**Powered walking exoskeleton for rehabilitation clinics**

**Who and why**
- Patients who can't walk unaided train standing, stepping, sitting down and stairs, on crutches, with a therapist behind.
- One machine must fit the next patient between sessions.
- Sold to clinics from our catalogue: 100 a year.

**Wearer**
- 160 to 190 cm, up to 100 kg, over clothes, in ordinary sports shoes
- Width between the leg units: 340 to 440 mm
- Hip to knee: 380 to 480 mm; knee to sole: 440 to 570 mm
- These and the back height set by hand, without tools
- Sideways leg angle trimmed by 2° each way, foot by 4°

**Movement**
- Hip: 15° back to 95° forward; knee: 0 to 95°
- Hip and knee: 115 N m peak, 60 N m continuous, 120°/s
- Ankle: upward bend limited by the therapist, anywhere from 0 to 12°; toes must not drag

**Loads**
- Ankle limit: 122 N m at every step
- Standing on one leg: 66 N m sideways at the hip
- Thigh and calf supports: 450 N fore and aft
- Therapist's handle: 250 N backward

**Limits**
- Mass: 25 kg, ready to wear
- Passes an 800 mm doorway at its widest setting
- 48 V supply; an 8 hour clinic day with rests, at a mean of 29 W, on one charge

**Safety**
- If power fails or the stop is pressed, the knees must not fold
- IEC 80601-2-78 for rehabilitation robots
- Indoor use, wiped down between patients

**Our shop**
- We machine and assemble medical equipment in small batches.
- No moulds or casting patterns will be made for this product.

The designer's answer:

**What the brief loads**

The wearer's bones carry most of the body in stance, and the machine moves the limbs. I take 10 kg for a thigh and 6 kg for a shank with its foot. Holding a leg straight out at a 390 mm thigh needs 9.81 × (10 × 0.25 + 6 × 0.53) = 56 N m, before the machine's own leg. The brief's 115 N m is therefore a real working peak. The two hardest places are the ankle limit (122 N m at every step) and the sideways 66 N m.

**Decisions**

1. **Drive hips and knees, spring the ankles.** Driven ankles would add two more drives. Gear and motor alone weigh 1.1 kg each, at the end of the leg where they hurt most. A spring lifts the toes instead, and a screw limits the ankle.

2. **Gear each joint in two stages.** The motor is a flat 48 V type of 0.66 N m, 1.1 N m at peak. On a 100:1 strain wave gear alone (101 with its outer ring driven) it gives 0.66 × 101 × 0.7 = 47 N m, which is too little. A 27:18 toothed belt makes the ratio 151.5:
   - continuous: 0.66 × 151.5 × 0.7 = 70 N m, held to the gear's 67
   - peak: 1.1 × 151.5 × 0.7 = 117 N m, rated 115
   - speed: 3,500 × 6 / 151.5 = 139°/s

   The belt also lets the motor lie 101 mm beside the gear instead of on top of it, so the covered thigh is 68 mm thick. The gear's crossed roller bearing carries the joint.

3. **Put both drives in the thigh.** A 69 mm stator won't fit a 50 mm shank. The thigh is two milled 7075 halves, each 184 mm long from its joint, so they just close at 370 mm.

4. **Join the halves with two bars, one on each face.** One 40 × 5 bar, slotted 8.4 mm for its clamp, would see 66,000 / (31.6 × 25 / 6) = 500 MPa sideways, about its yield. Two bars, 58 mm apart, turn that moment into 1.1 kN of push and pull.

5. **Lock lengths with teeth.** A smooth clamp depends on how hard it is closed. Here 90° teeth at 5 mm pitch enter grooves that also serve as the thigh's scale. One M8 cam lever locks the thigh and two M6 levers the shank. Springs part the teeth when the levers open. Ranges are 370 to 490 mm and 420 to 590 mm.

6. **Hang the legs from behind.** A crossmember behind the pelvis holds two width slides. Boxed arms reach forward from hubs 182 mm behind and 62 mm above the hip. At 460 mm width, 50 mm of slide stays in the channel, where 66 N m makes at least 1.3 kN. An M8 set screw, 82 mm from the abduction pivot, bears 66 / 0.082 = 805 N and sets the leg's angle from −3 to +4°.

7. **Carry the ankle's moment in steel.** The limit screw acts at 41 mm: 122 / 0.041 = 2,980 N. Out of its thread, it would let the ankle bend to about 17°, whatever the therapist has set, so a retaining ring on its tip stops it against the housing's wall at about 15°. The stirrup is 6 mm tempered 42CrMo4, 26 mm wide at its neck, and steps 14 mm inward under the ankle bone at 30°. There half of the moment becomes torsion: 61,000 / (0.285 × 26 × 36) = 230 MPa. An aluminium footplate tapers from 12 to 1.5 mm inside the shoe.

8. **Hold the leg with adjustable cuffs.** Bent 3 mm aluminium shells have foam liners and ratchet straps. Their backs are cut away toward the knee. The calf cuff rides on a 16 × 2.5 steel tube; at its furthest setting it sees 450 × 147 / 312 = 212 MPa.

9. **Brake the knees.** A spring-applied 1.2 N m brake on the motor shaft holds 1.2 × 151.5 = 182 N m at the joint, which is more than the gear's own peak of 157 N m. The stop button has two contacts. One drops the motor supply; the other cuts the drives' logic and the brakes' supply. The computer stays on.

10. **Keep the supply on the back.** To last the day when worn to 80%, the pack must hold 8 × 29 / 0.8 = 290 Wh. Thirteen lithium-ion cells of 5 Ah hold only 234 Wh, so it has two layers of thirteen, 468 Wh, and its lid has a hood for the second. Four drives at peak draw 42 A, under the pack's 45 A. A 70 × 25 × 2 box tube is the spine, and the shoulder straps slide in it over 90 mm.

11. **Roll the cables across the hip.** Two flat cables wind on a 39 mm spool as the hip turns. A loop in the thigh gives the slack for its length. The knee's board sits in the thigh, so no cable crosses the knee.

**Bought parts**

Motors, gears, belts, bearings, brakes, encoders, cam levers, buckles, battery, computer, tablet and shoes.

**Making 100 a year without moulds**

- Frame pieces: milled 7075 and 6061. Housing pockets have 4.2 mm corners for an 8 mm cutter; bearing and stator seats are bored in one set-up.
- Shafts, hub spindles, limit screws: turned.
- Plates, shells, stirrups: cut by laser, bent where needed.
- Ankle lids: reamed together with their housings, and kept as pairs.
- Covers: sintered nylon, mostly with 2 to 3 mm walls, painted.
- Pads and harness: cut foam, cloth and webbing.

**Assembly and service**

1. Fit the crossmember with its floor, slides and hub carriers, then the mast, handle bridge, electronics and back cover.
2. Add the battery, tablet, shoulder slide, handles and corset.
3. Build each drive in its housing: bearings, gear, motor, belt, board, output arm. Pick the input shaft's shim for 0.05 to 0.15 mm of end float.
4. Join the thigh halves, then add covers, shank, ankle, cuffs and shoe.
5. Hang each leg on two dowels and four M6 screws, which stay reachable under the hub's cap.

The battery comes out through its own lid.

**Check against the brief**

| Target | Verdict |
|---|---|
| Leg lengths | Met: 370–490 and 420–590 mm |
| Width 340–440 mm | Missed in part: the slides reach 320–460 mm, but below 2 × (102 + 90) = 384 mm the thigh cuffs' soft sides meet, unless slim thighs let them be drawn in. Slimmer cuffs must go on there by hand: under 170 − 12 = 158 mm over the thigh's straps and 170 − 21 = 149 mm over the calf's, with the legs straight. Trimmed 2° inward, the straps, up to 447 and 732 mm below the pivot, lose 16 and 26 mm more; whether a leg still fits must be tried |
| Set without tools | Met for width, lengths and back height; the leg's sideways angle takes a hex key |
| Sideways trim | Met: leg −3 to +4°, foot 0 to 5°; but at narrow widths the cuffs limit the leg's inward trim |
| 160–190 cm, 100 kg | To be tested on wearers |
| Sports shoes | Missed in part: the footplate is for size 42; other sizes need their own, and a set must come with each machine. Four threadlocked M4 screws hold each plate now; its fastening must let it be changed between sessions. The shoe is drawn with its sole hollowed 6 mm deep for the stirrup, under the 12 mm plate; whether an uncut shoe takes both must be tried |
| Joint ranges | Met: hip −20 to 105°, knee 0 to 106°, ankle limit 0 to 15° |
| Toes clear the floor | To be tested |
| 115 / 60 N m, 120°/s | Speed met: 139°/s at 48 V. Torque not shown: at a guessed 70% efficiency the peak of 117 N m clears 115 by less than 2%, and the continuous 67 N m leaves out the motor's heat under its covers. Both must be measured on a loaded joint; if either falls short, the motor must be stronger |
| Ankle 122 N m | To be tested in fatigue |
| Hip 66 N m sideways | To be tested at full width |
| Supports 450 N | Calf tube 212 MPa against 355; full load path to be tested |
| Handle 250 N | Tube bends at 16 MPa; joint to be tested |
| 25 kg | Missed: about 29.5 kg, and about 30 with four stronger brakes. Nothing cheap sheds 5 kg: will the buyer take it? |
| 800 mm doorway | Met: about 690 mm, legs splayed 4° |
| 8 hours at 29 W | Met by calculation: 468 × 0.8 / 29 = 12.9 h when worn to 80%; to be tested. Over 8 hours that leaves 468 × 0.8 / 8 − 29 = 18 W for the new brakes, whose draw must be checked |
| Knees hold | Missed in part: with a torn belt, a knee folds. With its belt whole, to be tested with a 100 kg wearer: the gear's peak limits each knee to 157 N m |
| IEC 80601-2-78, wiping down | To be tested |
| 100 a year, no moulds | No moulds: met, as none of our pieces is moulded or cast. 100 a year: the machine hours must be worked out against the shop's |

**Trade-offs**

- The two thighs, with two full-size drives in each, are the largest share of the mass, at 5.5 kg apiece.
- The hips have no brake, and each knee's brake holds through its belt. A stop can thus fold the wearer at the hips, and a torn belt a knee, so all four gears need a brake on the input shaft, of 1.2 × 1.5 = 1.8 N m, which must also shut when a belt tears. Its room, and a way to seat a locked wearer, must be worked out.
- The stirrup's bends have an inner radius of only twice the sheet's thickness, because a wider bend would run into the joggle and the footplate's screws.

**Open points**

The model that follows has none of these changes yet.

- Hold up its release: brakes, cuffs, the footplates' fastening, the tests and sums still open in the table, the buyer's answer on mass
- Due by the first delivery: footplates in the other sizes

design.py (build123d, millimetres) builds the pieces and their assembly, and ends with product, the parts list, where each made piece names the folder of its shop programs. Part 1 of 5:

FILE: design.py
import math
from bisect import bisect
from functools import cache
from itertools import accumulate

from build123d import *


# Leg pieces lie with X forward, Y up the link and Z outward; z = 0 is the thigh's inner face.
# Trunk pieces lie with X forward, Y to the wearer's left and Z up the back, about the middle of the hip axis.
RIGHT, LEFT = 1, -1

# ---- Settings and pose
HIP_WIDTH, HIP_WIDTHS = 400, (320, 460)
THIGH, THIGHS = 390, (370, 490)
SHANK, SHANKS = {RIGHT: 460, LEFT: 480}, (420, 590)  # knee to footplate
ANKLE_DROP, ANKLE_HEIGHT = 65, 104
LEAN = 12
HIP_ANGLE, HIP_ANGLES = {RIGHT: 23, LEFT: -9}, (-20, 105)
KNEE_ANGLE, KNEE_ANGLES = {RIGHT: 25, LEFT: 11}, (0, 106)
ANKLE_ANGLE, ANKLE_ANGLES = 14, (0, 15)
LEVER_ANGLE = {RIGHT: 185, LEFT: 208}
ABDUCTIONS, EVERSIONS = (-3, 4), (0, 5)
THIGH_CUFF_SHIFT, ROD_SHIFT, CALF_SHIFT = (0, 50), (-5, 35), (0, 30)
BACK_SHIFT, TABLET_TILT = (-75, 15), (-12, 8)

# ---- Screws: pitch, clearance hole, socket head, button head and its height, key
PITCH = {3: 0.5, 4: 0.7, 5: 0.8, 6: 1.0, 8: 1.25}
CLEAR = {3: 3.4, 4: 4.5, 5: 5.5, 6: 6.6, 8: 9}
CAP_HEAD = {3: 5.5, 4: 7, 5: 8.5, 6: 10, 8: 13}
BUTTON_HEAD = {3: (5.7, 1.65), 4: (7.6, 2.2), 5: (9.5, 2.75), 6: (10.5, 3.3)}
KEY = {3: 2, 4: 2.5, 5: 3, 6: 4, 8: 5}
SUNK_HEAD = 2.24  # ISO 10642, times the thread
LEAD_IN, PIN_GRIP = 0.4, 0.02

# ---- Cam levers: thread, stud's length, size, stroke, handle's length and width. M6 clamps with 4 kN, M8 with 8 kN.
CAMS = {"Cam": (6, 20, 1, 1, 68, 20), "Shank cam": (6, 25, 1, 1, 68, 20), "Cuff cam": (6, 80, 1, 1, 68, 20), "Long cam": (8, 75, 1.3, 1.2, 90, 35)}
CAM_OPEN = 90
RACK_PITCH, RACK_W, RACK_DEPTH, TOOTH_W, TOOTH_H = 5, 2, 1, 1.9, 0.7  # the length locks' 90 degree teeth
LIFTER_D, LIFTER_WIRE, LIFTER_FITTED, LIFTER_FREE, LIFTER_COILS = 3.2, 0.4, 12, 16, 12  # the springs that part the teeth
LIFTER_HOLE = 3.4

# ---- Thigh halves, as at the hip; the knee's is the same, upside down
DISC_R, HALF_LENGTH, REAR_EDGE = 70, 184, -55
THIGH_THICK, BAND_Z, RIM, WEB_Z = 68, (20, 48), 2.5, 45
POCKET_R = 4.2
COVER_WALL, COVER_TOP, CREASE_X, FACET_DROP, BULGE_X, RIDGE_X = 2, 64, -19, 7, -30, 17
OUTER_SCREWS = [(-49, -40), (-12, 63), (64, -30), (-20, -164)]
RING_SCREW = (0, -28)
INNER_SCREWS = [(-48, -126), (65, -30), (65, -85)]
BAR_X, BAR_W, BAR_T, BAR_SPAN = 40, 40, 5, (100, 370)
BAR_SCREWS = [(BAR_X + x, y) for y in (-109, -144) for x in (-11.5, 11.5)]
SHOE_W, SHOE_T, SHOE_WALL_Y = 52, 12.5, -122
LOCK_Y, LOCK_PLATE, LOCK_NUT_T = -132, (52, 24, 4), 8
CUFF_POSTS = [(-6, -144), (4, -144)]  # the guide's screw and the lever's stud
SHOE_LIFTERS = [(side * 23, LOCK_Y) for side in (-1, 1)]  # about the bar's middle
BAR_Z = (BAND_Z[0] - SHOE_T - BAR_T, BAND_Z[1] + SHOE_T + BAR_T)

# ---- Drive: frameless motor, HTD 5M belt, size 25 strain wave gear
MOTOR_AT, STATOR_D, STATOR_Z, STACK_Z, ROTOR_D, ROTOR_BORE = (-14, -100), 69, (25, 43.5), (29.5, 39.5), 47, 30
CAP_Z, CAP_R, CAP_SCREW_R, CAP_ANGLES = (20, 24), 37, 38.5, (30, 150, 270)
BEARING_D, BEARING_BORE, BEARING_W, BEARING_LIP = 19, 10, 5, 16.5  # 6800
BEARING_SEAT, WEB_BEARING_Z, CAP_BEARING_Z = BEARING_D - 0.01, 42, 22
FLOATING_SEAT, WAVE_GAP = BEARING_D + 0.02, 1  # each shaft's second bearing slides in its seat, the motor's against a wave washer
END_FLOAT = 0.1  # the input shaft's stands on a shim, which takes the wave generator's thrust
GEAR_D, GEAR_Z, GEAR_PILOT, GEAR_BOLTS, GEAR_RATIO = 110, (17.5, 44), 62, 100, 101
OUTPUT_D, OUTPUT_BOLTS, BOLT_COUNT = 86, 75, 8
CLOCK, STOP_R, STOP_D, STOP_Z, EAR_R = 300, 63, 10, (10, 40), 66.5
STOP_ANGLE = 270 + KNEE_ANGLES[1] / 2
ARM_Z, ARM_HUB_R = (9, 19), 50
BELT_PITCH, BELT_Z, BELT_T, TEETH = 5, (49.5, 58.5), 1.6, (27, 18)
PULLEY_Z, PULLEY_SEAT_Z, SHAFT_HEX, GROOVE_D, GROOVE_DEPTH = (48.5, 59.5), 57.5, 8, 3.2, 2.2
IDLER_D, IDLER_BORE, IDLER_THROW, IDLER_ON_BELT = 26, 15, 3, (60, 16)  # along and beside the line of the pulleys
BRAKE_D, BRAKE_Z, BRAKE_BOLTS = 48, (6, 20), 40
READER_R, READER_PITCH, READER_Z = 62, 14, (20, 26)
CODE_RING_PLAY = 0.06  # room for the retaining compound in the encoder rings' bores
DRIVER_AT, DRIVER_SIZE, DRIVER_Z, DRIVER_HOLES = (7.5, -165.5), (112, 29), 38, [(-52, 0), (0, 0), (52, 0)]
BOARD_T, PLUG_PITCH = 1.6, 2.5  # JST XH
DRIVER_PLUGS = {"in": (-45.5, -9), "out": (-45.5, 9), "motor": (-34.5, 0), "brake": (-0.5, 10.5), "motor encoder": (25, -10.5), "joint encoder": (25, 10.5)}
POWER_PLUGS = {"charge": (-59, -8), "stop 1": (-59, 14), "stop 2": (-59, 3), "resistor": (-59, -19), "computer": (-32, 37), "keypad": (59, 14),
               "right handle": (59, -19), "left handle": (-59, 25)}
EDGE_PLUGS = {"battery": 0, "right leg": -40, "left leg": 40}  # right-angle plugs along the power board's lower edge
JOURNAL = BEARING_BORE
INPUT_SHAFT = [(JOURNAL, 12.7), (11.98, GEAR_Z[0]), (16, 31), (12.8, 39), (JOURNAL, WEB_BEARING_Z), (0, 57)]  # diameter, from z
MOTOR_SHAFT = [(JOURNAL, 11), (12.8, CAP_BEARING_Z + BEARING_W), (ROTOR_BORE - 0.04, STACK_Z[0]), (33, STACK_Z[1]), (12.8, 41), (JOURNAL, WEB_BEARING_Z), (0, 57)]
WAVE_BORE, WAVE_FLATS, WAVE_Z, BRAKE_HEX_Z = 12, 10.4, 19.5, 19.5
CIRCLIP_GROOVE, CIRCLIP_Z = 11.5, (WAVE_Z - 1.1, WAVE_Z)  # DIN 471 12 x 1
RIBBON_W, RIBBON_T, RIBBON_Z, RIBBON_WAY = 5.5, 1.5, 5, 155  # the two flat cables that cross the hip
SPOOL_R, SPOOL_WALL_R, SPOOL_WALL, SPOOL_HOLE, SPOOL_WAY = 19.5, 64, (8, 216), 15.5, 175
SPOOL_SCREWS, ROLL_START = (2 * SPOOL_HOLE, 2, SPOOL_WAY - 90), 45
LOOP_R, TRAY_Z = 16, (9, 10.5)  # the slack of the knee's loom

# ---- Shank, from the knee axis
RAIL_W, RAIL_Y, RAIL_Z, RAIL_LIP_Z = 50, (-78, -325), (-1.5, ARM_Z[0]), -8
SLIDE_W, SLIDE_Z, SLIDE_TOP = 44, (-8.5, RAIL_Z[0]), 308
SLIDE_NECK, FLANGE_T = 39, 3  # the rail's lips reach over the slide's flanges
KNEE_ARM_W = 62
KNEE_BOLTS, KNEE_SCREWS = [(-17, -107), (17, -107)], [(-17, -86), (17, -86), (0, -111)]
LENGTH_LEVERS, WINDOW_Y, NUT_T = (-235, -258), (-287, -311), 7
NUT_W, NUT_Y, NUT_ROWS = 15, sum(LENGTH_LEVERS) / 2, (3, 4, 5)
ROD_D, ROD_WALL, ROD_Y, ROD_Z, ROD_FRONT, ROD_REAR, ROD_BEND = 16, 2.5, -151, 20, 51, -91, 32
CLAMP_L, CLAMP_T, CLAMP_Y, CLAMP_STUD, CLAMP_SCREWS, SLIT = 50, 22, (-20, 29), 19, [(-12, -14), (12, -14)], 2
JAW_SCREWS = [(-10, 13), (10, 13)]
SHIN_SCREWS = [(x, y) for x in (-15, 15) for y in (158, 270)]
STOP_PIN_D = 3

# ---- Ankle, from the ankle axis
ANKLE_R, ANKLE_Z, ANKLE_LID, ANKLE_FLOOR_Z = 25, (-31, -12), 3, -16
LUG_W, LUG_Y, LUG_Z, LINING_D, LINING_T = 30, (48, 106), -31, 16, 1
LUG_R, LUG_GAP = 3.2, 1.2  # the lug's lower corners, and its room to swing in the housing
EVERSION_AT, EVERSION_LOCK_Y = (58, -22), 92
TAIL_ANGLE, TAIL_R, TAIL_W = 150, 41, 10
SPRING_D, SPRING_WIRE, SPRING_FITTED, SPRING_FREE, SPRING_COILS = 12, 1.4, 27, 35, 8
LIMIT_Z, LIMIT_REACH, LIMIT_TIP, KNOB_D, KNOB_L = -22.5, 25, 4, 20, 16
LIMIT_WALL, LIMIT_RING = TAIL_W / 2 + 2.5, (9.3, 0.7, 0.9)  # the ring's diameter, thickness and distance from the screw's tip
ANKLE_SCREWS, LID_DOWEL_D, LID_DOWELS = [(-43, 39), (14, 27), (-22, 68)], 4, (42, 2, 32)
STIRRUP_T, STIRRUP_W, STIRRUP_FOOT, STIRRUP_Z, ROCKER_R, ROCKER_Z = 6, 26, 52, -30.8, 15, (-24.8, -16.2)
ROCKER_SCREW_R, ROCKER_PIN_R, ROCKER_PIN, ANKLE_PIN = 24, 38, 4, 10
FOOT_Z, INSOLE_T, INSOLE_TAPER = -80, 12, (30, 186, 1.5)  # the middle of the shoe
JOGGLE, JOGGLE_Y, JOGGLE_ANGLE = 14, -24, 30  # under the ankle bone
HEEL_HALF, HEEL_RELIEF = 26, (3, 1)  # a rebate in the insole plate's lower edges clears the stirrup's bend
INSOLE_SCREWS = [(x, FOOT_Z + z) for x in (-18, 18) for z in (12, -12)]

# ---- Cuffs: middle (x, y, z), half width, half width of the flat back, rear, front, height, spacing of the straps
# Inside their liners the cuffs are 126 and 154 wide
CALF = dict(at=(5, -143, -97), half=74, back=30, rear=-85, front=77, high=126, straps=70)
THIGH_CUFF = dict(at=(-7, 141, -102), half=88, back=35, rear=-76, front=87, high=120, straps=68)
CALF["screws"] = [(x, ROD_Y + y - CALF["at"][1]) for x, y in CLAMP_SCREWS + JAW_SCREWS]
THIGH_CUFF["screws"] = [(x, y) for y in (33, 47) for x in (-18, 18)]
SHELL_T, PAD_T, STRAP_T, STRAP_W, PAD_W, CUFF_FLAT, LINER_X, PAD_X = 3, 8, 2, 24, 56, 19, -1, 0
WING_L, WING_BEND, WING_RIVET, WING_ROOT, SIDE_BEND = 30, 11.5, 20, 9, 44
CUT_BACK, CUT_RUN, STRAP_RISE = 38, 30, 14  # the backs and the straps' rivets keep away from the knee, which then bends to its stop at every setting
BRACKET_T, BRACKET_W, BRACKET_FRONT, BRACKET_FOOT, SQUARE_NUT = 12, 32, 36, (10, 26), (10, 5)
CUFF_ARM_T, CUFF_ARM_RISE, CUFF_ARM_SCREWS = 10, (24, 50), [(u, y) for u in (6, 20) for y in (-9, 9)]  # inward, and up from the bracket's middle

# ---- Pelvis
HUB, HUB_R, HUB_TOP, CAP_D, GRIP_ANGLE = (-182, 62), 56, 52, 72, 70
DOWEL_PITCH, HUB_SCREWS = 50, [(HUB[0] + x, HUB[1] + y) for x in (-17.5, 17.5) for y in (-19, 19)]
ARM_SCREWS = [(-102, 74), (-63, 62), (-87, 30)]
LOOM_HOLE, SOCKET_D, PLUG_Z = (HUB[0] - 38, HUB[1] + 16), 16, (-17, 7)  # the leg's connector
BEAM_W, BEAM_HALF, BEAM_Z, PLUG_TOP = 40, 122, (-48, -10), 64
BAR_SECTION, WIDTH_LOCK_Y, FLOOR_T = (24, 32), HIP_WIDTH / 2 - 114, 5
PIVOT_Z, PIVOT_D, ABDUCTION_LOCK, ABDUCTION_SCREW, SLIDE_FACE = -20, 10, -32, -20, -10
CARRIER_W, CARRIER_Z, CHEEK_T, CHEEK_Z, PAD_Z = 56, (-1, ARM_Z[0]), 11, -32, -4.5
FLOOR_SCREWS = [(HUB[0] + x, side * y) for x in (-16, 16) for side in (-1, 1) for y in range(20, 117, 24)]

# ---- Back unit
MAST_X, MAST_W, MAST_WALL, MAST_TOP = (-187, -162), 70, 2, 528
MAST_MID = sum(MAST_X) / 2
FOOT_BOLTS, BRIDGE_BOLTS, PLATE_BOLTS = [(y, z) for z in (31, 55) for y in (-22, 22)], [(-20, 120), (20, 120)], [(y, z) for z in (148, 312) for y in (-20, 20)]
BRIDGE_X, BRIDGE_Z, BRIDGE_HALF = -230, (112, 128), 164
BACK_X, BACK_Z, BACK_HALF, PLATE_T = -225, (128, 442), 115, 2
WAIST_HALF, WAIST_Z = 88, (270, 305)  # beside the grips the unit is narrow, which leaves 39 for the fingers
BACK_SCREWS = [(side * y, z) for y, z in ((46, 137), (106, 314), (106, 433)) for side in (-1, 1)]
BATTERY, BATTERY_Z, BATTERY_LEADS = (48, 152, 144), 229, -54
HATCH_HALF, HATCH_Z, LID_T, LID_SCREWS = 77, (156, 326), 3, [(y, z) for z in (149, 333) for y in (-60, 60)]
TRAY_SCREWS = [(y, z) for y in (-55, 55) for z in (149, 309)]
POWER_AT, POWER_SIZE, POWER_HOLES = (-33, 388), (130, 84), [(x, y) for x in (-60, 60) for y in (-37, 37)]
COMPUTER_AT, COMPUTER_HOLES, STANDOFF = (70, 394), [(x, y) for x in (-24.5, 24.5) for y in (-29, 29)], 8
KEYPAD_AT, KEYPAD, STOP_AT, JACK_AT = (-204, 358), (20, 88), (-206, 334), (-210, 372)
RESISTOR_AT, RESISTOR = (62, 336), (16, 21, 5)
HANDLE_FOOT, HANDLE_Y, HANDLE_LEAN, HANDLE_D, HANDLE_L = (-211, 103), 147, 10, 25, 158
HANDLE_WALL, HANDLE_BOLT, HEAD_SCREW, HEAD_LINE = 2.5, 16, 150, [(-194, 279), (-164, 264)]
GRIP_D, GRIP_SPAN, GRIP_RIBS = 39, (29, 140), 7
POST_Y, POST_Z, POST_D, YOKE_X, BACK_LOCK_Z = 22, 499, 10, -138, 429
TABLET, TABLET_AT, TABLET_LEAN, TABLET_PIVOT = (9, 168, 106), (-231, 488), 19, (-206, 466)

# ---- Harness
CORSET_HALF, CORSET_Z, CORSET_T, LUMBAR_T = 146, (66, 228), 5, 3
BELLY_TILT, BELLY_AT, BELLY_H, BELT_HEIGHTS = -3, (-2, 139), 156, (13, -35)
CORSET_R, CORSET_TIPS, BELLY_R, BELLY_TIPS, BELLY_FRONT, BELT_W, SLIDER_ANGLE = 80, -46, 75, -70, 59, 38, 68
HARNESS_T, HARNESS_PAD_T, HARNESS_W, HARNESS_YAW, HARNESS_ROLL, YOKE_FLAT = 2, 10, 54, 15, 22, 31
HARNESS_PATH = [(1, -30), (1, 27, 58), (44, 72, 47), (115, 57, 73), (163, -22, 103), (126, -123, 195), (42, -207)]

ON_END = (Align.CENTER, Align.CENTER, Align.MIN)
ALONG_X = Location(Plane.YZ)  # local x, y, z = y, z, x
ALONG_Y = Location(Plane.ZX)  # local x, y, z = z, x, y
CUT = Mode.SUBTRACT


# ---------------------------------------------------------------- Features
def polar(r, angle, about=(0, 0)):
    return about[0] + r * math.cos(math.radians(angle)), about[1] + r * math.sin(math.radians(angle))


def circle_of(d, count, start=0, about=(0, 0)):
    return [polar(d / 2, start + 360 * k / count, about) for k in range(count)]


def level(z):
    return Plane.XY.offset(z)


def boss(d, z0, z1, at=((0, 0),), mode=Mode.ADD):
    with Locations(*[(x, y, min(z0, z1)) for x, y in at]):
        Cylinder(d / 2, abs(z1 - z0), align=ON_END, mode=mode)


def bore(d, z0, z1, at=((0, 0),)):
    boss(d, z0, z1, at, CUT)


def block(x0, x1, y0, y1, z0, z1, mode=Mode.ADD):
    with Locations(((x0 + x1) / 2, (y0 + y1) / 2, (z0 + z1) / 2)):
        Box(abs(x1 - x0), abs(y1 - y0), abs(z1 - z0), mode=mode)


def countersink(d, big, z, way, at=((0, 0),)):
    """A 90 degree cone from big at the face z to d, going up (1) or down (-1) into the piece."""
    with Locations(*[Pos(x, y, z) * Rot(0 if way > 0 else 180, 0, 0) for x, y in at]):
        Cone(big / 2, d / 2, (big - d) / 2, align=ON_END, mode=CUT)


def seat(d, mouth, floor, at=((0, 0),)):
    """A bore that fits, with its lead-in."""
    bore(d, mouth, floor, at)
    countersink(d, d + 2 * LEAD_IN, mouth, floor - mouth, at)


def tapped(m, mouth, end, at=((0, 0),)):
    """A blind thread, and the tap drill's hole two pitches beyond it."""
    bore(m, mouth, end, at)
    bore(round(m - PITCH[m] + 0.01, 1), end, end + math.copysign(2 * PITCH[m], end - mouth), at)


def sunk(m, mouth, end, at):
    """A clearance hole for a countersunk screw."""
    bore(CLEAR[m], mouth, end, at)
    countersink(CLEAR[m], SUNK_HEAD * m, mouth, end - mouth, at)


def slot(a, b, width):
    """In a sketch: a slot between two centres."""
    with Locations(((a[0] + b[0]) / 2, (a[1] + b[1]) / 2)):
        SlotCenterToCenter(math.dist(a, b), width, rotation=math.degrees(math.atan2(b[1] - a[1], b[0] - a[0])))


def patch(x0, x1, y0, y1, r=0, mode=Mode.ADD):
    """In a sketch: a rectangle between its edges."""
    with Locations(((x0 + x1) / 2, (y0 + y1) / 2)):
        if r:
            RectangleRounded(abs(x1 - x0), abs(y1 - y0), r, mode=mode)
        else:
            Rectangle(abs(x1 - x0), abs(y1 - y0), mode=mode)


def dots(d, at, mode=Mode.ADD):
    with Locations(*at):
        Circle(d / 2, mode=mode)


def corner(before, at, after):
    """Where the arc of the corner (x, y, r) starts and ends, its centre, and how far it turns to the left."""
    a, b, c = (Vector(*p[:2]) for p in (before, at, after))
    u, v = (b - a).normalized(), (c - b).normalized()
    turn = math.atan2(u.cross(v).Z, u.dot(v))
    reach = at[2] * math.tan(abs(turn) / 2)
    return b - u * reach, b + v * reach, b - u * reach + Vector(-u.Y, u.X) * math.copysign(at[2], turn), turn


def outline(points):
    """A face with straight sides; a point (x, y, r) is a rounded corner."""
    arcs = [corner(points[k - 1], p, points[(k + 1) % len(points)]) if len(p) > 2 else (Vector(*p), Vector(*p), None, 0) for k, p in enumerate(points)]
    edges = []
    for (_, last, _, _), (start, end, centre, _) in zip(arcs[-1:] + arcs, arcs):
        if (start - last).length > 1e-6:
            edges.append(Edge.make_line(last, start))
        if centre is not None:
            edges.append(Edge.make_three_point_arc(start, centre + ((start + end) / 2 - centre).normalized() * (start - centre).length, end))
    face = Face(Wire(edges))
    return face if face.normal_at().Z > 0 else -face


def beside(path, left):
    """The line with rounded corners that runs so far to the left of another."""
    row = []
    for k, p in enumerate(path):
        a, b, c = (Vector(*q[:2]) for q in (path[max(k - 1, 0)], p, path[min(k + 1, len(path) - 1)]))
        u, v = (b - a if k else c - b).normalized(), (c - b if k < len(path) - 1 else b - a).normalized()
        moved = b + Vector(-u.Y - v.Y, u.X + v.X) * (left / (1 + u.dot(v)))
        row.append((moved.X, moved.Y, *([p[2] - math.copysign(1, u.cross(v).Z) * left] if len(p) > 2 else [])))
    return row


def band(path, thick):
    """The section of a strip that follows a centre line."""
    return outline(beside(path, thick / 2) + beside(path, -thick / 2)[::-1])


def u_path(half, tips, base, r):
    """A U whose tips lie at x = tips and whose base lies at x = base."""
    return [(tips, -half), (base, -half, r), (base, half, r), (tips, half)]


def round_corners(sketch, r, inside=False):
    """The sketch with its outside corners (or its inside ones) rounded to r."""
    faces = []
    for face in sketch.faces():
        points = []
        for vertex in face.vertices():
            if (wanted := corner_is_inside(face, vertex)) is not None and wanted == inside:
                points.append(vertex)
        faces.append(face.fillet_2d(r, points) if points else face)
    return Sketch(faces)


def blended(sketch, r):
    """The sketch as an end mill of that radius leaves it from outside."""
    return Sketch([Face(sketch.face().outer_wire().offset_2d(r).offset_2d(-r))])


def corner_is_inside(face, vertex):
    at = Vector(vertex)
    ways = [e.tangent_at(0) if (e.position_at(0) - at).length < 1e-4 else -e.tangent_at(1) for e in face.edges() if min((e.position_at(t) - at).length for t in (0, 1)) < 1e-4]
    if len(ways) != 2 or (ways[0] + ways[1]).length < 0.02:
        return None
    return not face.is_inside(at + (ways[0] + ways[1]).normalized() * 0.05)


def layer(sketch, z0, z1, mode=Mode.ADD, plane=Plane.XY):
    """Extrudes a sketch between two heights."""
    extrude([f.moved(Location(plane.offset(z0))) for f in sketch.faces()], amount=z1 - z0, dir=plane.z_dir, mode=mode)


def turned(profile, mode=Mode.ADD):
    """Revolves a closed profile of (radius, z) about Z."""
    revolve(outline(profile).moved(Location(Plane.XZ)), Axis.Z, mode=mode)


def stepped(steps):
    """The profile of a shaft, from its steps (diameter, from z), with a lead-in on each step that faces an end."""
    top = max(d for d, _ in steps)
    peak = [d for d, _ in steps].index(top)
    points = [(0, steps[0][1])]
    for k, ((d, z0), (_, z1)) in enumerate(zip(steps, steps[1:])):
        points += [(d / 2 - 0.3, z0), (d / 2, z0 + 0.3)] if k <= peak else [(d / 2, z0)]
        points += [(d / 2, z1 - 0.3), (d / 2 - 0.3, z1)] if k >= peak else [(d / 2, z1)]
    return points + [(0, steps[-1][1])]


def other_hand(part):
    with BuildPart() as p:
        add(part.mirror(Plane.XY))
    return p.part


def section(x, y0, y1, z0, z1, n, mid):
    """The outline across X at x: y0 to y1 wide at height mid, z0 to z1 high; n: 2 is an ellipse, 6 nearly square."""
    y, half, edges = (y0 + y1) / 2, (y1 - y0) / 2, []
    for high in (z1 - mid, z0 - mid):
        if abs(high) < 1e-6:
            edges.append(Edge.make_line((x, y1, mid), (x, y0, mid)))
            continue
        turns = [k * math.pi / 400 for k in range(401)]
        rise = [abs(math.sin(t)) ** (2 / n) if 0 < k < 400 else 0 for k, t in enumerate(turns)]
        fine = [Vector(x, y + half * math.copysign(abs(math.cos(t)) ** (2 / n), math.cos(t)), mid + high * r) for t, r in zip(turns, rise)]
        run = [0, *accumulate((b - a).length for a, b in zip(fine, fine[1:]))]
        spots = [(bisect(run, s := run[-1] * k / 12) - 1, s) for k in range(1, 12)]
        points = [fine[0], *(fine[i] + (fine[i + 1] - fine[i]) * ((s - run[i]) / (run[i + 1] - run[i])) for i, s in spots), fine[-1]]
        ways = [Vector(0, 0, way * high).normalized() * (run[-1] / 12) for way in (1, -1)]
        edges.append(Edge.make_spline(points, ways, parameters=list(range(13)), scale=False))
    return Wire(edges)


def even(rows, count=22):
    """Rows at even steps, on curves that pass through the given ones and never overshoot them."""
    steps = [math.hypot(b[0] - a[0], max(abs(v - u) for u, v in zip(a[1:5], b[1:5]))) for a, b in zip(rows, rows[1:])]
    rates = [[(v - u) / h for u, v in zip(a, b)] for a, b, h in zip(rows, rows[1:], steps)]
    slopes = [rates[0], *([2 * p * q / (p + q) if p * q > 0 else 0 for p, q in zip(a, b)] for a, b in zip(rates, rates[1:])), rates[-1]]
    out = []
    for i in range(count):
        s, k = i * sum(steps) / (count - 1), 0
        while k < len(steps) - 1 and s > steps[k]:
            s, k = s - steps[k], k + 1
        t, h = s / steps[k], steps[k]
        out.append([(1 + 2 * t) * (1 - t) ** 2 * a + t * (1 - t) ** 2 * h * p + t * t * (3 - 2 * t) * b + t * t * (t - 1) * h * q for a, b, p, q in zip(rows[k], rows[k + 1], slopes[k], slopes[k + 1])])
    return out


def body(rows, at=Plane.XY, count=22):
    """A smooth solid along X through rows (x, y0, y1, z0, z1, n, mid)."""
    return Solid.make_loft([at * section(*r) for r in even(rows, count)])


# ---------------------------------------------------------------- Standard parts
def key_socket(m, top):
    with BuildSketch() as socket:
        RegularPolygon(KEY[m] / 2, 6, major_radius=False)
    layer(socket.sketch, top - 0.35 * m, top, CUT)


@cache
def make_cap_screw(m, length):
    with BuildPart() as p:
        boss(m, -length, 0)
        boss(CAP_HEAD[m], 0, m)
        key_socket(m, m)
    return p.part


@cache
def make_button_screw(m, length):
    d, high = BUTTON_HEAD[m]
    with BuildPart() as p:
        turned([(0, -length), (m / 2, -length), (m / 2, 0), (d / 2, 0), (d / 2, 0.15 * high), (0.42 * d, 0.55 * high), (0.22 * d, high), (0, high)])
        key_socket(m, high)
    return p.part


@cache
def make_sunk_screw(m, length):
    r = SUNK_HEAD * m / 2
    with BuildPart() as p:
        turned([(0, -length), (m / 2, -length), (m / 2, m / 2 - r), (r, 0), (0, 0)])
        key_socket(m, 0)
    return p.part


@cache
def make_set_screw(m, length):
    with BuildPart() as p:
        turned([(0, -length), (0.35 * m, -length), (m / 2, 0.15 * m - length), (m / 2, 0), (0, 0)])
        with BuildSketch():
            RegularPolygon(m / 4, 6, major_radius=False)
        extrude(amount=-m / 2, mode=CUT)
    return p.part


@cache
def make_tapping_screw(length=9.5):
    with BuildPart() as p:
        turned([(0, -length), (0.3, -length), (1.45, 2.3 - length), (1.45, 0), (2.75, 0), (2.75, 1.4), (1.8, 2.4), (0, 2.4)])
    return p.part


@cache
def make_lock_nut(m, flats, high):
    with BuildPart() as p:
        with BuildSketch():
            RegularPolygon(flats / 2, 6, major_radius=False)
        extrude(amount=0.75 * high)
        boss(0.9 * flats, 0, high)
        bore(m, 0, high)
    return p.part


@cache
def make_ring(d, hole, high):
    """Washers, bushes and standoffs."""
    with BuildPart() as p:
        boss(d, 0, high)
        bore(hole, 0, high)
    return p.part


@cache
def make_pin(d, length):
    with BuildPart() as p:
        turned(stepped([(d, 0), (0, length)]))
    return p.part


@cache
def make_circlip():
    """DIN 471 12 x 1."""
    with BuildSketch() as s:
        dots(15, [(-0.4, 0)])
        dots(3.4, [(7, 2.3), (7, -2.3)])
        dots(CIRCLIP_GROOVE, [(0, 0)], CUT)
        dots(1.7, [(7.2, 2.3), (7.2, -2.3)], CUT)
        patch(0, 10, -0.7, 0.7, mode=CUT)
    with BuildPart() as p:
        layer(s.sketch, 0, 1)
    return p.part


@cache
def make_wave_washer():
    """It stands on z = 0, and is 0.2 higher than its gap."""
    low, high = 0, WAVE_GAP + 0.2
    with BuildPart() as p:
        layer(band([(-10, 0.8), (-6, low - 0.06, 10), (0, high + 0.1, 10), (6, low - 0.06, 10), (10, 0.8)], 0.2), -10, 10, plane=Plane.XZ)
        boss(BEARING_D - 0.3, -1, 2, mode=Mode.INTERSECT)
        bore(BEARING_LIP, -1, 2)
    return p.part


@cache
def make_square_nut():
    flats, high = SQUARE_NUT
    with BuildPart() as p:
        Box(flats, flats, high, align=ON_END)
        bore(6, 0, high)
    return p.part


@cache
def make_insert():
    """It lies under z = 0."""
    with BuildPart() as p:
        boss(4, -5, 0)
        bore(3, -5, 0)
    return p.part


@cache
def make_rivet(grip):
    with BuildPart() as p:
        turned([(0, -grip - 2.4), (2.2, -grip - 1.7), (3.5, -grip), (2, -grip), (2, 0), (3.5, 0), (2.2, 1.7), (0, 2.4)])
    return p.part


@cache
def make_cam_washer(kind):
    m, _, size, *_ = CAMS[kind]
    return make_ring(14 * size, m + 0.2, 3 * size)


def cam_pivot(kind):
    _, _, size, stroke, *_ = CAMS[kind]
    return 11 * size + stroke


@cache
def make_cam_stud(kind, washer=False):
    m, length, size, *_ = CAMS[kind]
    with BuildPart() as p:
        boss(m, -length, cam_pivot(kind))
        if washer:
            boss(14 * size, 0, 3 * size)
        with Locations(ALONG_Y):
            boss(9 * size, -7.5 * size, 7.5 * size, [(cam_pivot(kind), 0)])
    return p.part


@cache
def make_cam_handle(kind):
    """Shut, it lies along +X; upright, its eccentric has let go by the stroke."""
    m, _, size, stroke, length, paddle = CAMS[kind]
    axis, r, half = cam_pivot(kind), 8 * size, 7 * size
    with BuildSketch() as side:
        dots(2 * r, [(0, axis - stroke)])
        add(band([(0, axis), (0.3 * length, axis - 2, 40), (0.7 * length, axis + 5, 50), (length + 1, axis)], 3.5))
        dots(9 * size, [(0, axis)], CUT)
    with BuildSketch() as plan:
        add(outline([(-r, -half), (0.25 * length, -half), (length - paddle / 2, -paddle / 2), (length - paddle / 2, paddle / 2), (0.25 * length, half), (-r, half)]))
        dots(paddle, [(length - paddle / 2, 0)])
    with BuildPart() as p:
        layer(side.sketch, -paddle, paddle, plane=Plane.XZ)
        layer(plan.sketch, 0, 40, Mode.INTERSECT)
        block(-r, m / 2, -m / 2 - 0.2, m / 2 + 0.2, 0, axis + m / 2, CUT)
    return p.part


# ---------------------------------------------------------------- Thigh
def pulley_r(teeth):
    """The outside radius of an HTD 5M pulley."""
    return round(teeth * BELT_PITCH / math.pi - 1.14, 1) / 2


BELT_WAY = math.degrees(math.atan2(MOTOR_AT[1], MOTOR_AT[0]))
BELT_SPAN = math.hypot(*MOTOR_AT)
IDLER_AT = polar(IDLER_ON_BELT[0], BELT_WAY, polar(IDLER_ON_BELT[1], BELT_WAY + 90))
IDLER_SCREW = polar(IDLER_THROW, BELT_WAY, IDLER_AT)
STOP_PIN_AT = polar(STOP_R, STOP_ANGLE)
CAP_SCREWS = [polar(CAP_SCREW_R, a, MOTOR_AT) for a in CAP_ANGLES]
GEAR_SCREWS = circle_of(GEAR_BOLTS, BOLT_COUNT, CLOCK + 180 / BOLT_COUNT)
READER_SCREWS = [polar(side * READER_PITCH / 2, CLOCK + 90, polar(READER_R, CLOCK)) for side in (-1, 1)]
DRIVER_SCREWS = [(DRIVER_AT[0] + x, DRIVER_AT[1] + y) for x, y in DRIVER_HOLES]
LEAD_NOTCH, LEAD_W, LEAD_Z = 250, 8.4, STACK_Z[0] + 1  # where the motor's leads leave its cup
LEAD_WAY = [polar(r, LEAD_NOTCH, MOTOR_AT) for r in (28, 56)]


@cache
def thigh_outline(inset=0, end=-HALF_LENGTH):
    with BuildSketch() as s:
        Circle(DISC_R - inset)
        patch(REAR_EDGE + inset, DISC_R - inset, end + inset, 0)
    return s.sketch


@cache
def make_housing():
    """Half a thigh: it carries one gear, its motor and its driver. The inside is."""
    z0, z1 = BAND_Z
    edge = DISC_R + 5
    with BuildSketch() as stop_land:
        add(outline([polar(50, STOP_ANGLE - 10), polar(72, STOP_ANGLE - 8), (edge, -48), (edge, -23), (45, -23)]))
        Circle(GEAR_D / 2 + 0.5, mode=CUT)
    with BuildSketch() as windows:
        patch(32, DISC_R - 12, -99, -63, 8)
        for x0, x1 in ((REAR_EDGE + 15, 0), (15, DISC_R - 17)):
            patch(x0, x1, 7 - HALF_LENGTH, BAR_SCREWS[2][1] - 10, 8)
        dots(2 * CAP_R + 16, [MOTOR_AT], CUT)
        patch(OUTER_SCREWS[3][0] - 6, OUTER_SCREWS[3][0] + 6, OUTER_SCREWS[3][1] - 4.5, BAR_SCREWS[2][1], 5.9, CUT)
    with BuildSketch() as gear_room:
        add(thigh_outline(RIM, BAR_SCREWS[0][1] + 5 - RIM))
        dots(2 * CAP_R + 1, [MOTOR_AT], CUT)
        add(outline([(-edge, -66), (-30, -76), (10, -76), polar(9, 0, CAP_SCREWS[0]), (20, -110), (-edge, -110)]), mode=CUT)
        add(outline([polar(24, 190, IDLER_SCREW), (*polar(8.5, 70, IDLER_SCREW), 6), polar(24, 310, IDLER_SCREW)]), mode=CUT)
        add(stop_land.sketch, mode=CUT)
        dots(11, INNER_SCREWS[2:], CUT)
    with BuildSketch() as over_gear:
        add(gear_room.sketch)
        dots(11, OUTER_SCREWS[:2], CUT)
    with BuildSketch() as rooms:
        patch(24, DISC_R - RIM, BAR_SCREWS[2][1] + 5, BAR_SCREWS[0][1] - 5, POCKET_R)
        add(outline([(*q, POCKET_R) for q in ((REAR_EDGE + RIM, RIM - HALF_LENGTH), (DISC_R - RIM, RIM - HALF_LENGTH), (DISC_R - RIM, BAR_SCREWS[2][1] - 5), (-24, BAR_SCREWS[2][1] - 5),
                                              (-24, -139), (REAR_EDGE + RIM, INNER_SCREWS[0][1] - 4))]))
    with BuildSketch() as under_board:
        add(rooms.sketch)
        dots(7, DRIVER_SCREWS[1:2], CUT)
        for x, y in DRIVER_SCREWS[::2]:
            patch(x - math.copysign(3.5, x), 2 * x, y - 3.5, y + 3.5, 3.4, CUT)
    with BuildSketch() as cap_room:
        dots(2 * CAP_R + 1, [MOTOR_AT])
        for at in CAP_SCREWS:
            slot(MOTOR_AT, at, 9)
    with BuildSketch() as notch:
        slot(*LEAD_WAY, LEAD_W)
    with BuildSketch() as reader_pad:
        slot(*READER_SCREWS, 9)
        slot(READER_SCREWS[1], STOP_PIN_AT, 9)
        add(stop_land.sketch)
        add(thigh_outline(RIM - 1), mode=Mode.INTERSECT)
    with BuildPart() as p:
        layer(round_corners(thigh_outline(), 8, inside=True), z0, z1)
        layer(round_corners(gear_room.sketch, POCKET_R), z0, DRIVER_Z, CUT)
        layer(round_corners(over_gear.sketch, POCKET_R), DRIVER_Z, GEAR_Z[1], CUT)
        layer(rooms.sketch, z0, DRIVER_Z, CUT)
        layer(round_corners(under_board.sketch, POCKET_R), DRIVER_Z, WEB_Z, CUT)
        boss(GEAR_PILOT - 0.04, WEB_BEARING_Z, WEB_Z)
        layer(blended(reader_pad.sketch, POCKET_R), READER_Z[1], WEB_Z)
        boss(8, DRIVER_Z + 1, WEB_Z, OUTER_SCREWS[3:])
        layer(blended(cap_room.sketch, 3), z0, CAP_Z[1], CUT)
        seat(STATOR_D, CAP_Z[1], STACK_Z[1], [MOTOR_AT])
        bore(STATOR_D - 2, STACK_Z[1], WEB_Z, [MOTOR_AT])
        boss(BEARING_D + 7, WEB_BEARING_Z, WEB_Z, [MOTOR_AT])
        layer(notch.sketch, z0, LEAD_Z, CUT)
        layer(round_corners(windows.sketch, POCKET_R), GEAR_Z[1], z1, CUT)
        seat(STOP_D - PIN_GRIP, z0, z1, [STOP_PIN_AT])
        seat(BEARING_SEAT, WEB_BEARING_Z, WEB_BEARING_Z + BEARING_W, [(0, 0), MOTOR_AT])
        bore(BEARING_LIP, WEB_Z, z1, [(0, 0), MOTOR_AT])
        sunk(4, z1, GEAR_Z[1], GEAR_SCREWS)
        tapped(3, CAP_Z[1], CAP_Z[1] + 8, CAP_SCREWS)
        tapped(3, READER_Z[1], READER_Z[1] + 8, READER_SCREWS)
        tapped(3, DRIVER_Z, DRIVER_Z + 6, DRIVER_SCREWS)
        tapped(3, z0, z0 + 8, INNER_SCREWS)
        tapped(3, z1, z1 - 7, OUTER_SCREWS)
        bore(3, WEB_BEARING_Z, z1, [RING_SCREW])
        tapped(5, z1, z1 - 11, [IDLER_SCREW])
        tapped(5, z0, z0 + 12, CUFF_POSTS[:1])
        bore(CLEAR[6], z0, z1, CUFF_POSTS[1:])
        bore(5, z0, z1, BAR_SCREWS)
        bore(CLEAR[8], z0, z1, [(BAR_X, LOCK_Y)])
    return p.part


def make_mirrored_housing():
    return other_hand(make_housing())


@cache
def make_motor_cap():
    """The leads leave by one of its two notches, as the housing's hand asks.."""
    top = CAP_BEARING_Z + BEARING_W
    with BuildSketch() as plate:
        Circle(CAP_R)
        for a in CAP_ANGLES:
            slot((0, 0), polar(CAP_SCREW_R, a), 8)
    with BuildSketch() as notches:
        for a in (LEAD_NOTCH, 2 * CAP_ANGLES[0] - LEAD_NOTCH):
            slot(polar(27, a), polar(CAP_R + 2, a), LEAD_W)
    with BuildPart() as p:
        layer(blended(plate.sketch, 3.2), *CAP_Z)
        boss(STATOR_D - 0.04, CAP_Z[1], CAP_Z[1] + 0.8)
        bore(STATOR_D - 6, CAP_Z[1], CAP_Z[1] + 0.8)
        layer(notches.sketch, CAP_Z[0], top, CUT)
        boss(BEARING_D + 6, CAP_Z[1], top)
        seat(FLOATING_SEAT, top, CAP_BEARING_Z - WAVE_GAP)
        bore(BEARING_LIP, *CAP_Z)
        sunk(3, *CAP_Z, [polar(CAP_SCREW_R, a) for a in CAP_ANGLES])
        bore(3, *CAP_Z, circle_of(BRAKE_BOLTS, 3, CAP_ANGLES[0]))
    return p.part


def hexagon_on(z0, z1):
    """Cuts a journal down to the hexagon that drives a pulley or a brake."""
    with BuildSketch() as waste:
        Circle(JOURNAL)
        RegularPolygon(SHAFT_HEX / 2 - 0.02, 6, major_radius=False, mode=CUT)
    layer(waste.sketch, z0, z1, CUT)


@cache
def make_input_shaft():
    with BuildPart() as p:
        turned(stepped(INPUT_SHAFT))
        hexagon_on(PULLEY_Z[0], PULLEY_Z[1])
        for side in (-1, 1):
            block(-7, 7, side * (WAVE_FLATS - 0.02) / 2, side * 7, 0, INPUT_SHAFT[2][1] - 1, CUT)
        turned([(CIRCLIP_GROOVE / 2, CIRCLIP_Z[0]), (7, CIRCLIP_Z[0]), (7, CIRCLIP_Z[1]), (CIRCLIP_GROOVE / 2, CIRCLIP_Z[1])], CUT)
        tapped(4, INPUT_SHAFT[-1][1], INPUT_SHAFT[-1][1] - 9)
    return p.part


@cache
def make_motor_shaft():
    with BuildPart() as p:
        turned(stepped(MOTOR_SHAFT))
        hexagon_on(PULLEY_Z[0], PULLEY_Z[1])
        hexagon_on(0, BRAKE_HEX_Z)
        tapped(4, MOTOR_SHAFT[-1][1], MOTOR_SHAFT[-1][1] - 9)
    return p.part


def pulley(teeth, flange):
    """HTD 5M, with one flange: the two pulleys of a belt carry theirs on opposite sides."""
    r = pulley_r(teeth)
    with BuildSketch() as grooves:
        for k in range(teeth):
            slot(polar(r - GROOVE_DEPTH + GROOVE_D / 2, 360 * k / teeth), polar(r + 1, 360 * k / teeth), GROOVE_D)
    with BuildSketch() as hexagon:
        RegularPolygon(SHAFT_HEX / 2, 6, major_radius=False)
    with BuildPart() as p:
        boss(2 * r, *PULLEY_Z)
        layer(grooves.sketch, *PULLEY_Z, CUT)
        boss(round(2 * r + 4), *flange)
        layer(hexagon.sketch, *PULLEY_Z, CUT)
        bore(13, PULLEY_SEAT_Z, PULLEY_Z[1])
    return p.part


@cache
def make_gear_pulley():
    return pulley(TEETH[0], (PULLEY_Z[0], BELT_Z[0] - 0.1))


@cache
def make_motor_pulley():
    return pulley(TEETH[1], (BELT_Z[1] + 0.1, PULLEY_Z[1]))


@cache
def make_belt():
    """HTD 320-5M-9, about z = 0; the motor lies along +X, and the idler bends the run at +Y inward."""
    with BuildSketch() as s:
        for more, mode in ((BELT_T, Mode.ADD), (0, CUT)):
            wheels = [((0, 0), pulley_r(TEETH[0]) + more), ((BELT_SPAN, 0), pulley_r(TEETH[1]) + more), (IDLER_ON_BELT, more - BELT_T - IDLER_D / 2)]
            runs = []
            for (a, r), (b, q) in zip(wheels, wheels[1:] + wheels[:1]):
                normal = math.degrees(math.atan2(b[1] - a[1], b[0] - a[0]) - math.acos((r - q) / math.dist(a, b)))
                runs.append((polar(r, normal, a), polar(q, normal, b)))
            with BuildLine():
                for (start, end), (onward, _) in zip(runs, runs[1:] + runs[:1]):
                    TangentArc(end, onward, tangent=Line(start, end) % 1)
            make_face(mode=mode)
    with BuildPart() as p:
        layer(s.sketch, (BELT_Z[0] - BELT_Z[1]) / 2, (BELT_Z[1] - BELT_Z[0]) / 2)
    return p.part


IDLER_TOP = BELT_Z[1] + 0.2


@cache
def make_idler_stud():
    """An eccentric: a key turns it about its screw, at +X, until the belt is tight, and the screw then clamps it."""
    with BuildSketch() as socket:
        with Locations((-4.4, 0)):
            RegularPolygon(KEY[5] / 2, 6, major_radius=False)
    with BuildPart() as p:
        boss(IDLER_BORE + 2, BAND_Z[1], BELT_Z[0] - 0.2)
        boss(IDLER_BORE, BAND_Z[1], IDLER_TOP)
        bore(5.3, BAND_Z[1], IDLER_TOP, [(IDLER_THROW, 0)])
        layer(socket.sketch, IDLER_TOP - 4, IDLER_TOP, CUT)
    return p.part

@cache
def make_gear_case():
    """The flexspline, and the outer ring of the crossed roller bearing."""
    z1, cup = GEAR_Z[1], GEAR_PILOT / 2
    with BuildPart() as p:
        turned([(cup, 20), (cup + 0.8, 20), (cup + 0.8, z1 - 1.5), (43.5, z1 - 1.5), (43.5, 37), (46, 34.5), (43.5, 32), (43.5, 29), (46, 29), (46, 26), (GEAR_D / 2, 26),
                (GEAR_D / 2, z1), (46.6, z1), (46.6, z1 - 1.2), (44.4, z1 - 1.2), (44.4, z1), (cup, z1)])
        bore(4, z1 - 10, z1, circle_of(GEAR_BOLTS, BOLT_COUNT, 180 / BOLT_COUNT))
    return p.part


@cache
def make_gear_output():
    """The circular spline, with the bearing's inner ring and its rollers."""
    z0, r = GEAR_Z[0], OUTPUT_D / 2
    with BuildPart() as p:
        turned([(32, z0), (r - 0.3, z0), (r, z0 + 0.3), (r, 31.6), (45.9, 34.5), (r, 37.4), (r, 42), (34, 42), (34, 30), (32, 30)])
        bore(5, z0, z0 + 10, circle_of(OUTPUT_BOLTS, BOLT_COUNT))
    return p.part


@cache
def make_wave_generator():
    z0, z1 = WAVE_Z, INPUT_SHAFT[2][1]
    with BuildSketch() as hole:
        Circle(WAVE_BORE / 2)
        Rectangle(20, WAVE_FLATS, mode=Mode.INTERSECT)
    with BuildPart() as p:
        turned([(0, z0), (10, z0), (10, 23), (23, 23), (23, 20.5), (30.9, 20.5), (30.9, 29.5), (23, 29.5), (23, 27), (10, 27), (10, z1), (0, z1)])
        layer(hole.sketch, z0, z1, CUT)
        bore(WAVE_BORE, z1 - 1, z1)
    return p.part


@cache
def make_o_ring():
    with BuildPart() as p:
        Torus(45.5, 0.75)
    return p.part


@cache
def make_stator():
    (a, b), (c, d), inner = STATOR_Z, STACK_Z, ROTOR_D / 2 + 0.5
    with BuildPart() as p:
        turned([(inner + 1, a, 2), (32.5, a, 2), (32.5, c), (STATOR_D / 2 - 0.02, c), (STATOR_D / 2 - 0.02, d), (32.5, d), (32.5, b, 2), (inner + 1, b, 2), (inner + 1, d), (inner, d), (inner, c), (inner + 1, c)])
    return p.part


@cache
def make_brake():
    with BuildPart() as p:
        boss(BRAKE_D, *BRAKE_Z)
        bore(15, *BRAKE_Z)
        bore(34, 15, 18)
        bore(CLEAR[3], *BRAKE_Z, circle_of(BRAKE_BOLTS, 3, CAP_ANGLES[0]))
        bore(6, BRAKE_Z[0], BRAKE_Z[0] + 1.4, circle_of(BRAKE_BOLTS, 3, CAP_ANGLES[0]))
    return p.part


@cache
def make_brake_disc():
    with BuildSketch() as hexagon:
        RegularPolygon(SHAFT_HEX / 2, 6, major_radius=False)
    with BuildPart() as p:
        boss(14, 12, BRAKE_HEX_Z)
        boss(33, 15.1, 17.9)
        layer(hexagon.sketch, 12, BRAKE_HEX_Z, CUT)
    return p.part


@cache
def make_joint_reader():
    """The read head of the absolute ring on the gear's output."""
    with BuildSketch() as s:
        patch(READER_R - 4, READER_R + 4, -11, 11, 2)
        patch(OUTPUT_D / 2 + 4, READER_R, -6, 6)
    with BuildPart() as p:
        layer(s.sketch, READER_Z[0], READER_Z[1] - 0.5)
        block(READER_R - 4, READER_R + 4, -9, 9, *READER_Z)
        sunk(3, *READER_Z, [(READER_R, side * READER_PITCH / 2) for side in (-1, 1)])
    return p.part


def bare_board(size, holes):
    with BuildPart() as p:
        with BuildSketch():
            RectangleRounded(*size, 3.5)
            dots(3.2, holes, CUT)
        extrude(amount=BOARD_T)
    return p.part


@cache
def make_motor_board():
    return bare_board(DRIVER_SIZE, DRIVER_HOLES)


@cache
def make_guide_shoe():
    """It guides a slide bar at the hip and carries it at the knee. It stands on z = 0, about the bar's middle."""
    holes, top = [(x - BAR_X, y) for x, y in BAR_SCREWS], SHOE_T + BAR_T - 1
    side = [(SHOE_W / 2, -HALF_LENGTH, 2), (SHOE_W / 2, SHOE_WALL_Y + 2, 2), (18, -113, 8.2), (18, -BAR_SPAN[0] - 2, 5)]
    window = [(5.5, -107, POCKET_R), (5.5, -115.5, 1), (16.5, -115.5, POCKET_R), (16.5, -125, POCKET_R)]
    with BuildSketch() as windows:
        patch(-17.5, 17.5, 3.5 - HALF_LENGTH, -151, POCKET_R)
        add(outline(window + [(-x, y, r) for x, y, r in window[::-1]]))
        for way in (-1, 1):
            patch(way * 8, way * 18.5, -137, -128, POCKET_R)
    with BuildPart() as p:
        layer(outline(side + [(-x, y, r) for x, y, r in side[::-1]]), 0, top)
        block(-BAR_W / 2 - 0.05, BAR_W / 2 + 0.05, -HALF_LENGTH, 0, SHOE_T, 20, CUT)
        block(-SHOE_W, SHOE_W, SHOE_WALL_Y, 0, SHOE_T, 20, CUT)
        layer(windows.sketch, 0, SHOE_T, CUT)
        sunk(5, SHOE_T, 0, holes)
        bore(CLEAR[8], 0, SHOE_T, [(0, LOCK_Y)])
        bore(LIFTER_HOLE, SHOE_T + BAR_T - LIFTER_FITTED, top, SHOE_LIFTERS)
    return p.part


THIGH_TICKS = [((side * 9, y), (side * (14 if k % 2 else 17), y))
               for k, y in enumerate(range(THIGHS[0] + LOCK_Y - 3 * RACK_PITCH, THIGHS[1] + LOCK_Y + RACK_PITCH + 1, RACK_PITCH)) for side in (-1, 1)]
TICK_W, TICK_DEPTH = 1, 0.3


@cache
def vee(length):
    """The room of a 90 degree groove that runs along X, under z = 0."""
    with BuildPart() as p:
        layer(outline([(-RACK_W / 2, 0), (RACK_W / 2, 0), (0, -RACK_DEPTH)]), -length / 2, length / 2, plane=Plane.YZ)
        with Locations((-length / 2, 0, -RACK_DEPTH), (length / 2, 0, -RACK_DEPTH)):
            Cone(0, RACK_W / 2, RACK_DEPTH, align=ON_END)
    return p.part


def rack(grooves, z, way):
    """V grooves between pairs of points on the face z, which looks up (1) or down (-1)."""
    add([vee(abs(b[0] - a[0])).moved(Pos((a[0] + b[0]) / 2, a[1], z) * Rot(0 if way > 0 else 180, 0, 0)) for a, b in grooves], mode=CUT)


@cache
def make_slide_bar():
    """From the knee axis; its scale reads the thigh's length in steps of 5 mm, and is the rack for the lock's teeth."""
    with BuildSketch() as plan:
        patch(-BAR_W / 2, BAR_W / 2, *BAR_SPAN, 4)
    with BuildSketch() as way:
        slot((0, THIGHS[0] + LOCK_Y + 0.2), (0, THIGHS[1] + LOCK_Y - 0.2), 8.4)
    with BuildPart() as p:
        layer(plan.sketch, 0, BAR_T)
        layer(way.sketch, 0, BAR_T, CUT)
        rack(THIGH_TICKS, BAR_T, 1)
        sunk(5, BAR_T, 0, [(x - BAR_X, -y) for x, y in BAR_SCREWS])
    return p.part


def tooth_lines(x0, x1, rows):
    """Pairs of teeth in rows at the rack's pitch: from, to, and where."""
    return [(*sorted((side * x0, side * x1)), row * RACK_PITCH) for row in rows for side in (-1, 1)]


def rack_teeth(lines):
    """Teeth under z = 0; their flanks draw them into the grooves."""
    root, tip = TOOTH_W / 2, TOOTH_W / 2 - TOOTH_H
    for x0, x1, y in lines:
        layer(outline([(y - root, 0), (y + root, 0), (y + tip, -TOOTH_H), (y - tip, -TOOTH_H)]), x0, x1, plane=Plane.YZ)


THIGH_TEETH, SHANK_TEETH = tooth_lines(9, 14, (-1, 0, 1)), tooth_lines(3.5, 7, NUT_ROWS)


@cache
def make_lock_plate():
    with BuildPart() as p:
        with BuildSketch():
            SlotOverall(*LOCK_PLATE[:2])
            Circle(4.1, mode=CUT)
        extrude(amount=LOCK_PLATE[2])
    return p.part


@cache
def make_lock_nut_plate():
    with BuildPart() as p:
        with BuildSketch():
            RectangleRounded(*LOCK_PLATE[:2], 9)
            Circle(4, mode=CUT)
        extrude(amount=LOCK_NUT_T)
        rack_teeth(THIGH_TEETH)
    return p.part


@cache
def make_lock_spring():
    return make_ring(LIFTER_D, LIFTER_D - 2 * LIFTER_WIRE, LIFTER_FITTED)


NECK_Y = -math.sqrt(DISC_R ** 2 - REAR_EDGE ** 2)


def cover_body(inset, high, facet):
    """The outside of a cover that stands on z = 0, or with inset the room in it: a disc, and a limb with a round rear edge."""
    top, rear, front, edge = high - inset, REAR_EDGE + inset, DISC_R - inset, 3 - inset
    with BuildSketch() as limb:
        add(outline([(BULGE_X, 0), (front, 0), (front, top, edge), (BULGE_X, top)]))
        with Locations((BULGE_X, 0)):
            Ellipse(BULGE_X - rear, top)
        patch(-80, 80, -30, 0, mode=CUT)
    with BuildPart() as p:
        turned([(0, 0), (front, 0), (front, top, edge), (0, top)])
        layer(outline([(rear, 0), (front, 0), (front, top, edge), (rear, top)]), 0, inset - NECK_Y, plane=Plane.XZ)
        if facet:
            layer(outline([(CREASE_X, top), (CREASE_X, 30), (-80, 30), (-80, top - facet * (80 + CREASE_X) / (DISC_R + CREASE_X))]), -80, 80, CUT, Plane.XZ)
        layer(limb.sketch, inset - NECK_Y, HALF_LENGTH - inset, plane=Plane.XZ)
    return p.part


TRIM_SCREWS = {False: [(-10, -45, COVER_TOP + 3), (8, -45, COVER_TOP + 3)], True: [(-12, 22, COVER_TOP), (8, -45, COVER_TOP + 3), (10, -55, COVER_TOP), (10, -107, COVER_TOP)]}


def outer_cover(knee):
    z0, top = BAND_Z[1], THIGH_THICK
    with BuildSketch() as quadrant:
        Circle(DISC_R - 12)
        patch(0, 80, 10, 80, mode=Mode.INTERSECT)
        dots(52, [(0, 0)], CUT)
    with BuildSketch() as panel:
        patch(24, 57, -87, -9, 4)
    with BuildSketch() as plinth:
        patch(-14, 12, -49, 0, 3)
        Circle(12)
    with BuildPart() as p:
        add(cover_body(0, COVER_TOP - z0, FACET_DROP).moved(Pos(0, 0, z0)))
        layer(outline([(RIDGE_X - 3, COVER_TOP - 1), (DISC_R - 3, COVER_TOP - 1), (DISC_R - 5, top), (RIDGE_X, top)]), -7, -LOCK_Y - 5, plane=Plane.XZ)
        layer(plinth.sketch, COVER_TOP - 1, COVER_TOP + 3)
        if knee:
            layer(outline([(-34, -133, 3), (11, -133), (11, -176), (-34, -176, 3)]), COVER_TOP - 1, COVER_TOP + 3)
        add(cover_body(COVER_WALL, COVER_TOP - z0, FACET_DROP).moved(Pos(0, 0, z0)), mode=CUT)
        block(BAR_X - SHOE_W / 2 - 0.5, BAR_X + SHOE_W / 2 + 0.5, -HALF_LENGTH, LOCK_Y + LOCK_PLATE[1] / 2 + 0.5, z0, top, CUT)
        if knee:
            block(BAR_X - BAR_W / 2 - 0.5, BAR_X + BAR_W / 2 + 0.5, -HALF_LENGTH, 1 - BAR_SPAN[0], z0 + 1, top, CUT)
            layer(panel.sketch, top - 3.5, top, CUT)
        else:
            block(RIDGE_X + 2, BAR_X + BAR_W / 2 + 1, -HALF_LENGTH, 3, z0 + 1, top - COVER_WALL, CUT)
        layer(offset(quadrant.sketch, 1.5, mode=Mode.PRIVATE), COVER_TOP - 4.4, COVER_TOP - 1)
        layer(round_corners(quadrant.sketch, 3), COVER_TOP - 3, top, CUT)
        turned([(6.5, COVER_TOP - 0.5), (9.5, COVER_TOP - 0.5), (9.5, top), (6.5, top)], CUT)
        bore(3.5, COVER_TOP - 0.5, top)
        boss(8, z0, z0 + 10.5, OUTER_SCREWS[:1])
        boss(8, z0, COVER_TOP - 1, [*OUTER_SCREWS[1:], RING_SCREW])
        bore(CLEAR[3], z0, top, [*OUTER_SCREWS, RING_SCREW])
        bore(6.2, z0 + 6, top, OUTER_SCREWS[:1])
        bore(6.2, z0 + 14, top, OUTER_SCREWS[1:])
        bore(14.4, z0 + 18, top, [RING_SCREW])
        if knee:
            boss(16, z0 + 4, COVER_TOP - 1, CUFF_POSTS[1:])
            bore(12.4, z0, top, CUFF_POSTS[1:])
        for x, y, z in TRIM_SCREWS[knee]:
            with Locations((x, y, z)):
                bore(5.4, -0.9, 5)
                boss(3.8, -0.9, -0.1)
                bore(1.5, -0.8, 0)
    return p.part


ARM_GAP = {False: (14, 201), True: (60, 227)}  # the angles between which the output arm leaves the hip and the knee
GUIDE_X, GUIDE_W = (CUFF_POSTS[0][0] - 12, BRACKET_FRONT), BRACKET_W + 6


def inner_cover(knee):
    z1 = BAND_Z[0]
    start, end = ARM_GAP[knee]
    gap = outline([(0, 0), *[polar(110, start + (end - start) * k / 4) for k in range(5)]])
    with BuildSketch() as spool_wall:  # the flat cables roll along it
        Circle(SPOOL_WALL_R + 1.5)
        Circle(SPOOL_WALL_R, mode=CUT)
        add(outline([(0, 0), polar(90, SPOOL_WALL[1]), (-90, -90), (90, -90), polar(100, SPOOL_WALL[0])]), mode=CUT)
    upside_down = lambda inset: cover_body(inset, z1, 0).mirror(level(z1 / 2))
    with BuildPart() as p:
        add(upside_down(0))
        add(upside_down(COVER_WALL), mode=CUT)
        layer(gap, ARM_Z[0] - 1, z1, CUT)
        block(BAR_X - SHOE_W / 2 - 0.5, BAR_X + SHOE_W / 2 + 0.5, -HALF_LENGTH, LOCK_Y + LOCK_PLATE[1] / 2 + 0.5, 0, z1, CUT)
        boss(8.6, 1.5, z1, INNER_SCREWS[1:])
        boss(8.6, 9, z1, INNER_SCREWS[:1])
        if knee:
            block(BAR_X - BAR_W / 2 - 0.5, BAR_X + BAR_W / 2 + 0.5, -HALF_LENGTH, 1 - BAR_SPAN[0], 0, 5, CUT)
            block(GUIDE_X[0] - 0.4, GUIDE_X[1] + 0.4, CUFF_POSTS[0][1] - GUIDE_W / 2 - 0.4, CUFF_POSTS[0][1] + GUIDE_W / 2 + 0.4, 0, 5, CUT)
        else:
            layer(spool_wall.sketch, COVER_WALL - 0.5, ARM_Z[0] - 1)
        boss(22, 1, 5)
        turned([(6.5, 0), (9, 0), (9, 3), (6.5, 3)], CUT)
        bore(CLEAR[3], 0, z1, INNER_SCREWS)
        bore(6.2, 0, z1 - 9, INNER_SCREWS)
        block(-36, -12, -HALF_LENGTH, COVER_WALL - HALF_LENGTH, 5, z1, CUT)  # for the loom
    return p.part


@cache
def make_right_hip_cover():
    return outer_cover(knee=False)


def make_left_hip_cover():
    return other_hand(make_right_hip_cover())


@cache
def make_left_knee_cover():
    return outer_cover(knee=True)


def make_right_knee_cover():
    return other_hand(make_left_knee_cover())


@cache
def make_right_hip_inner_cover():
    return inner_cover(knee=False)


def make_left_hip_inner_cover():
    return other_hand(make_right_hip_inner_cover())
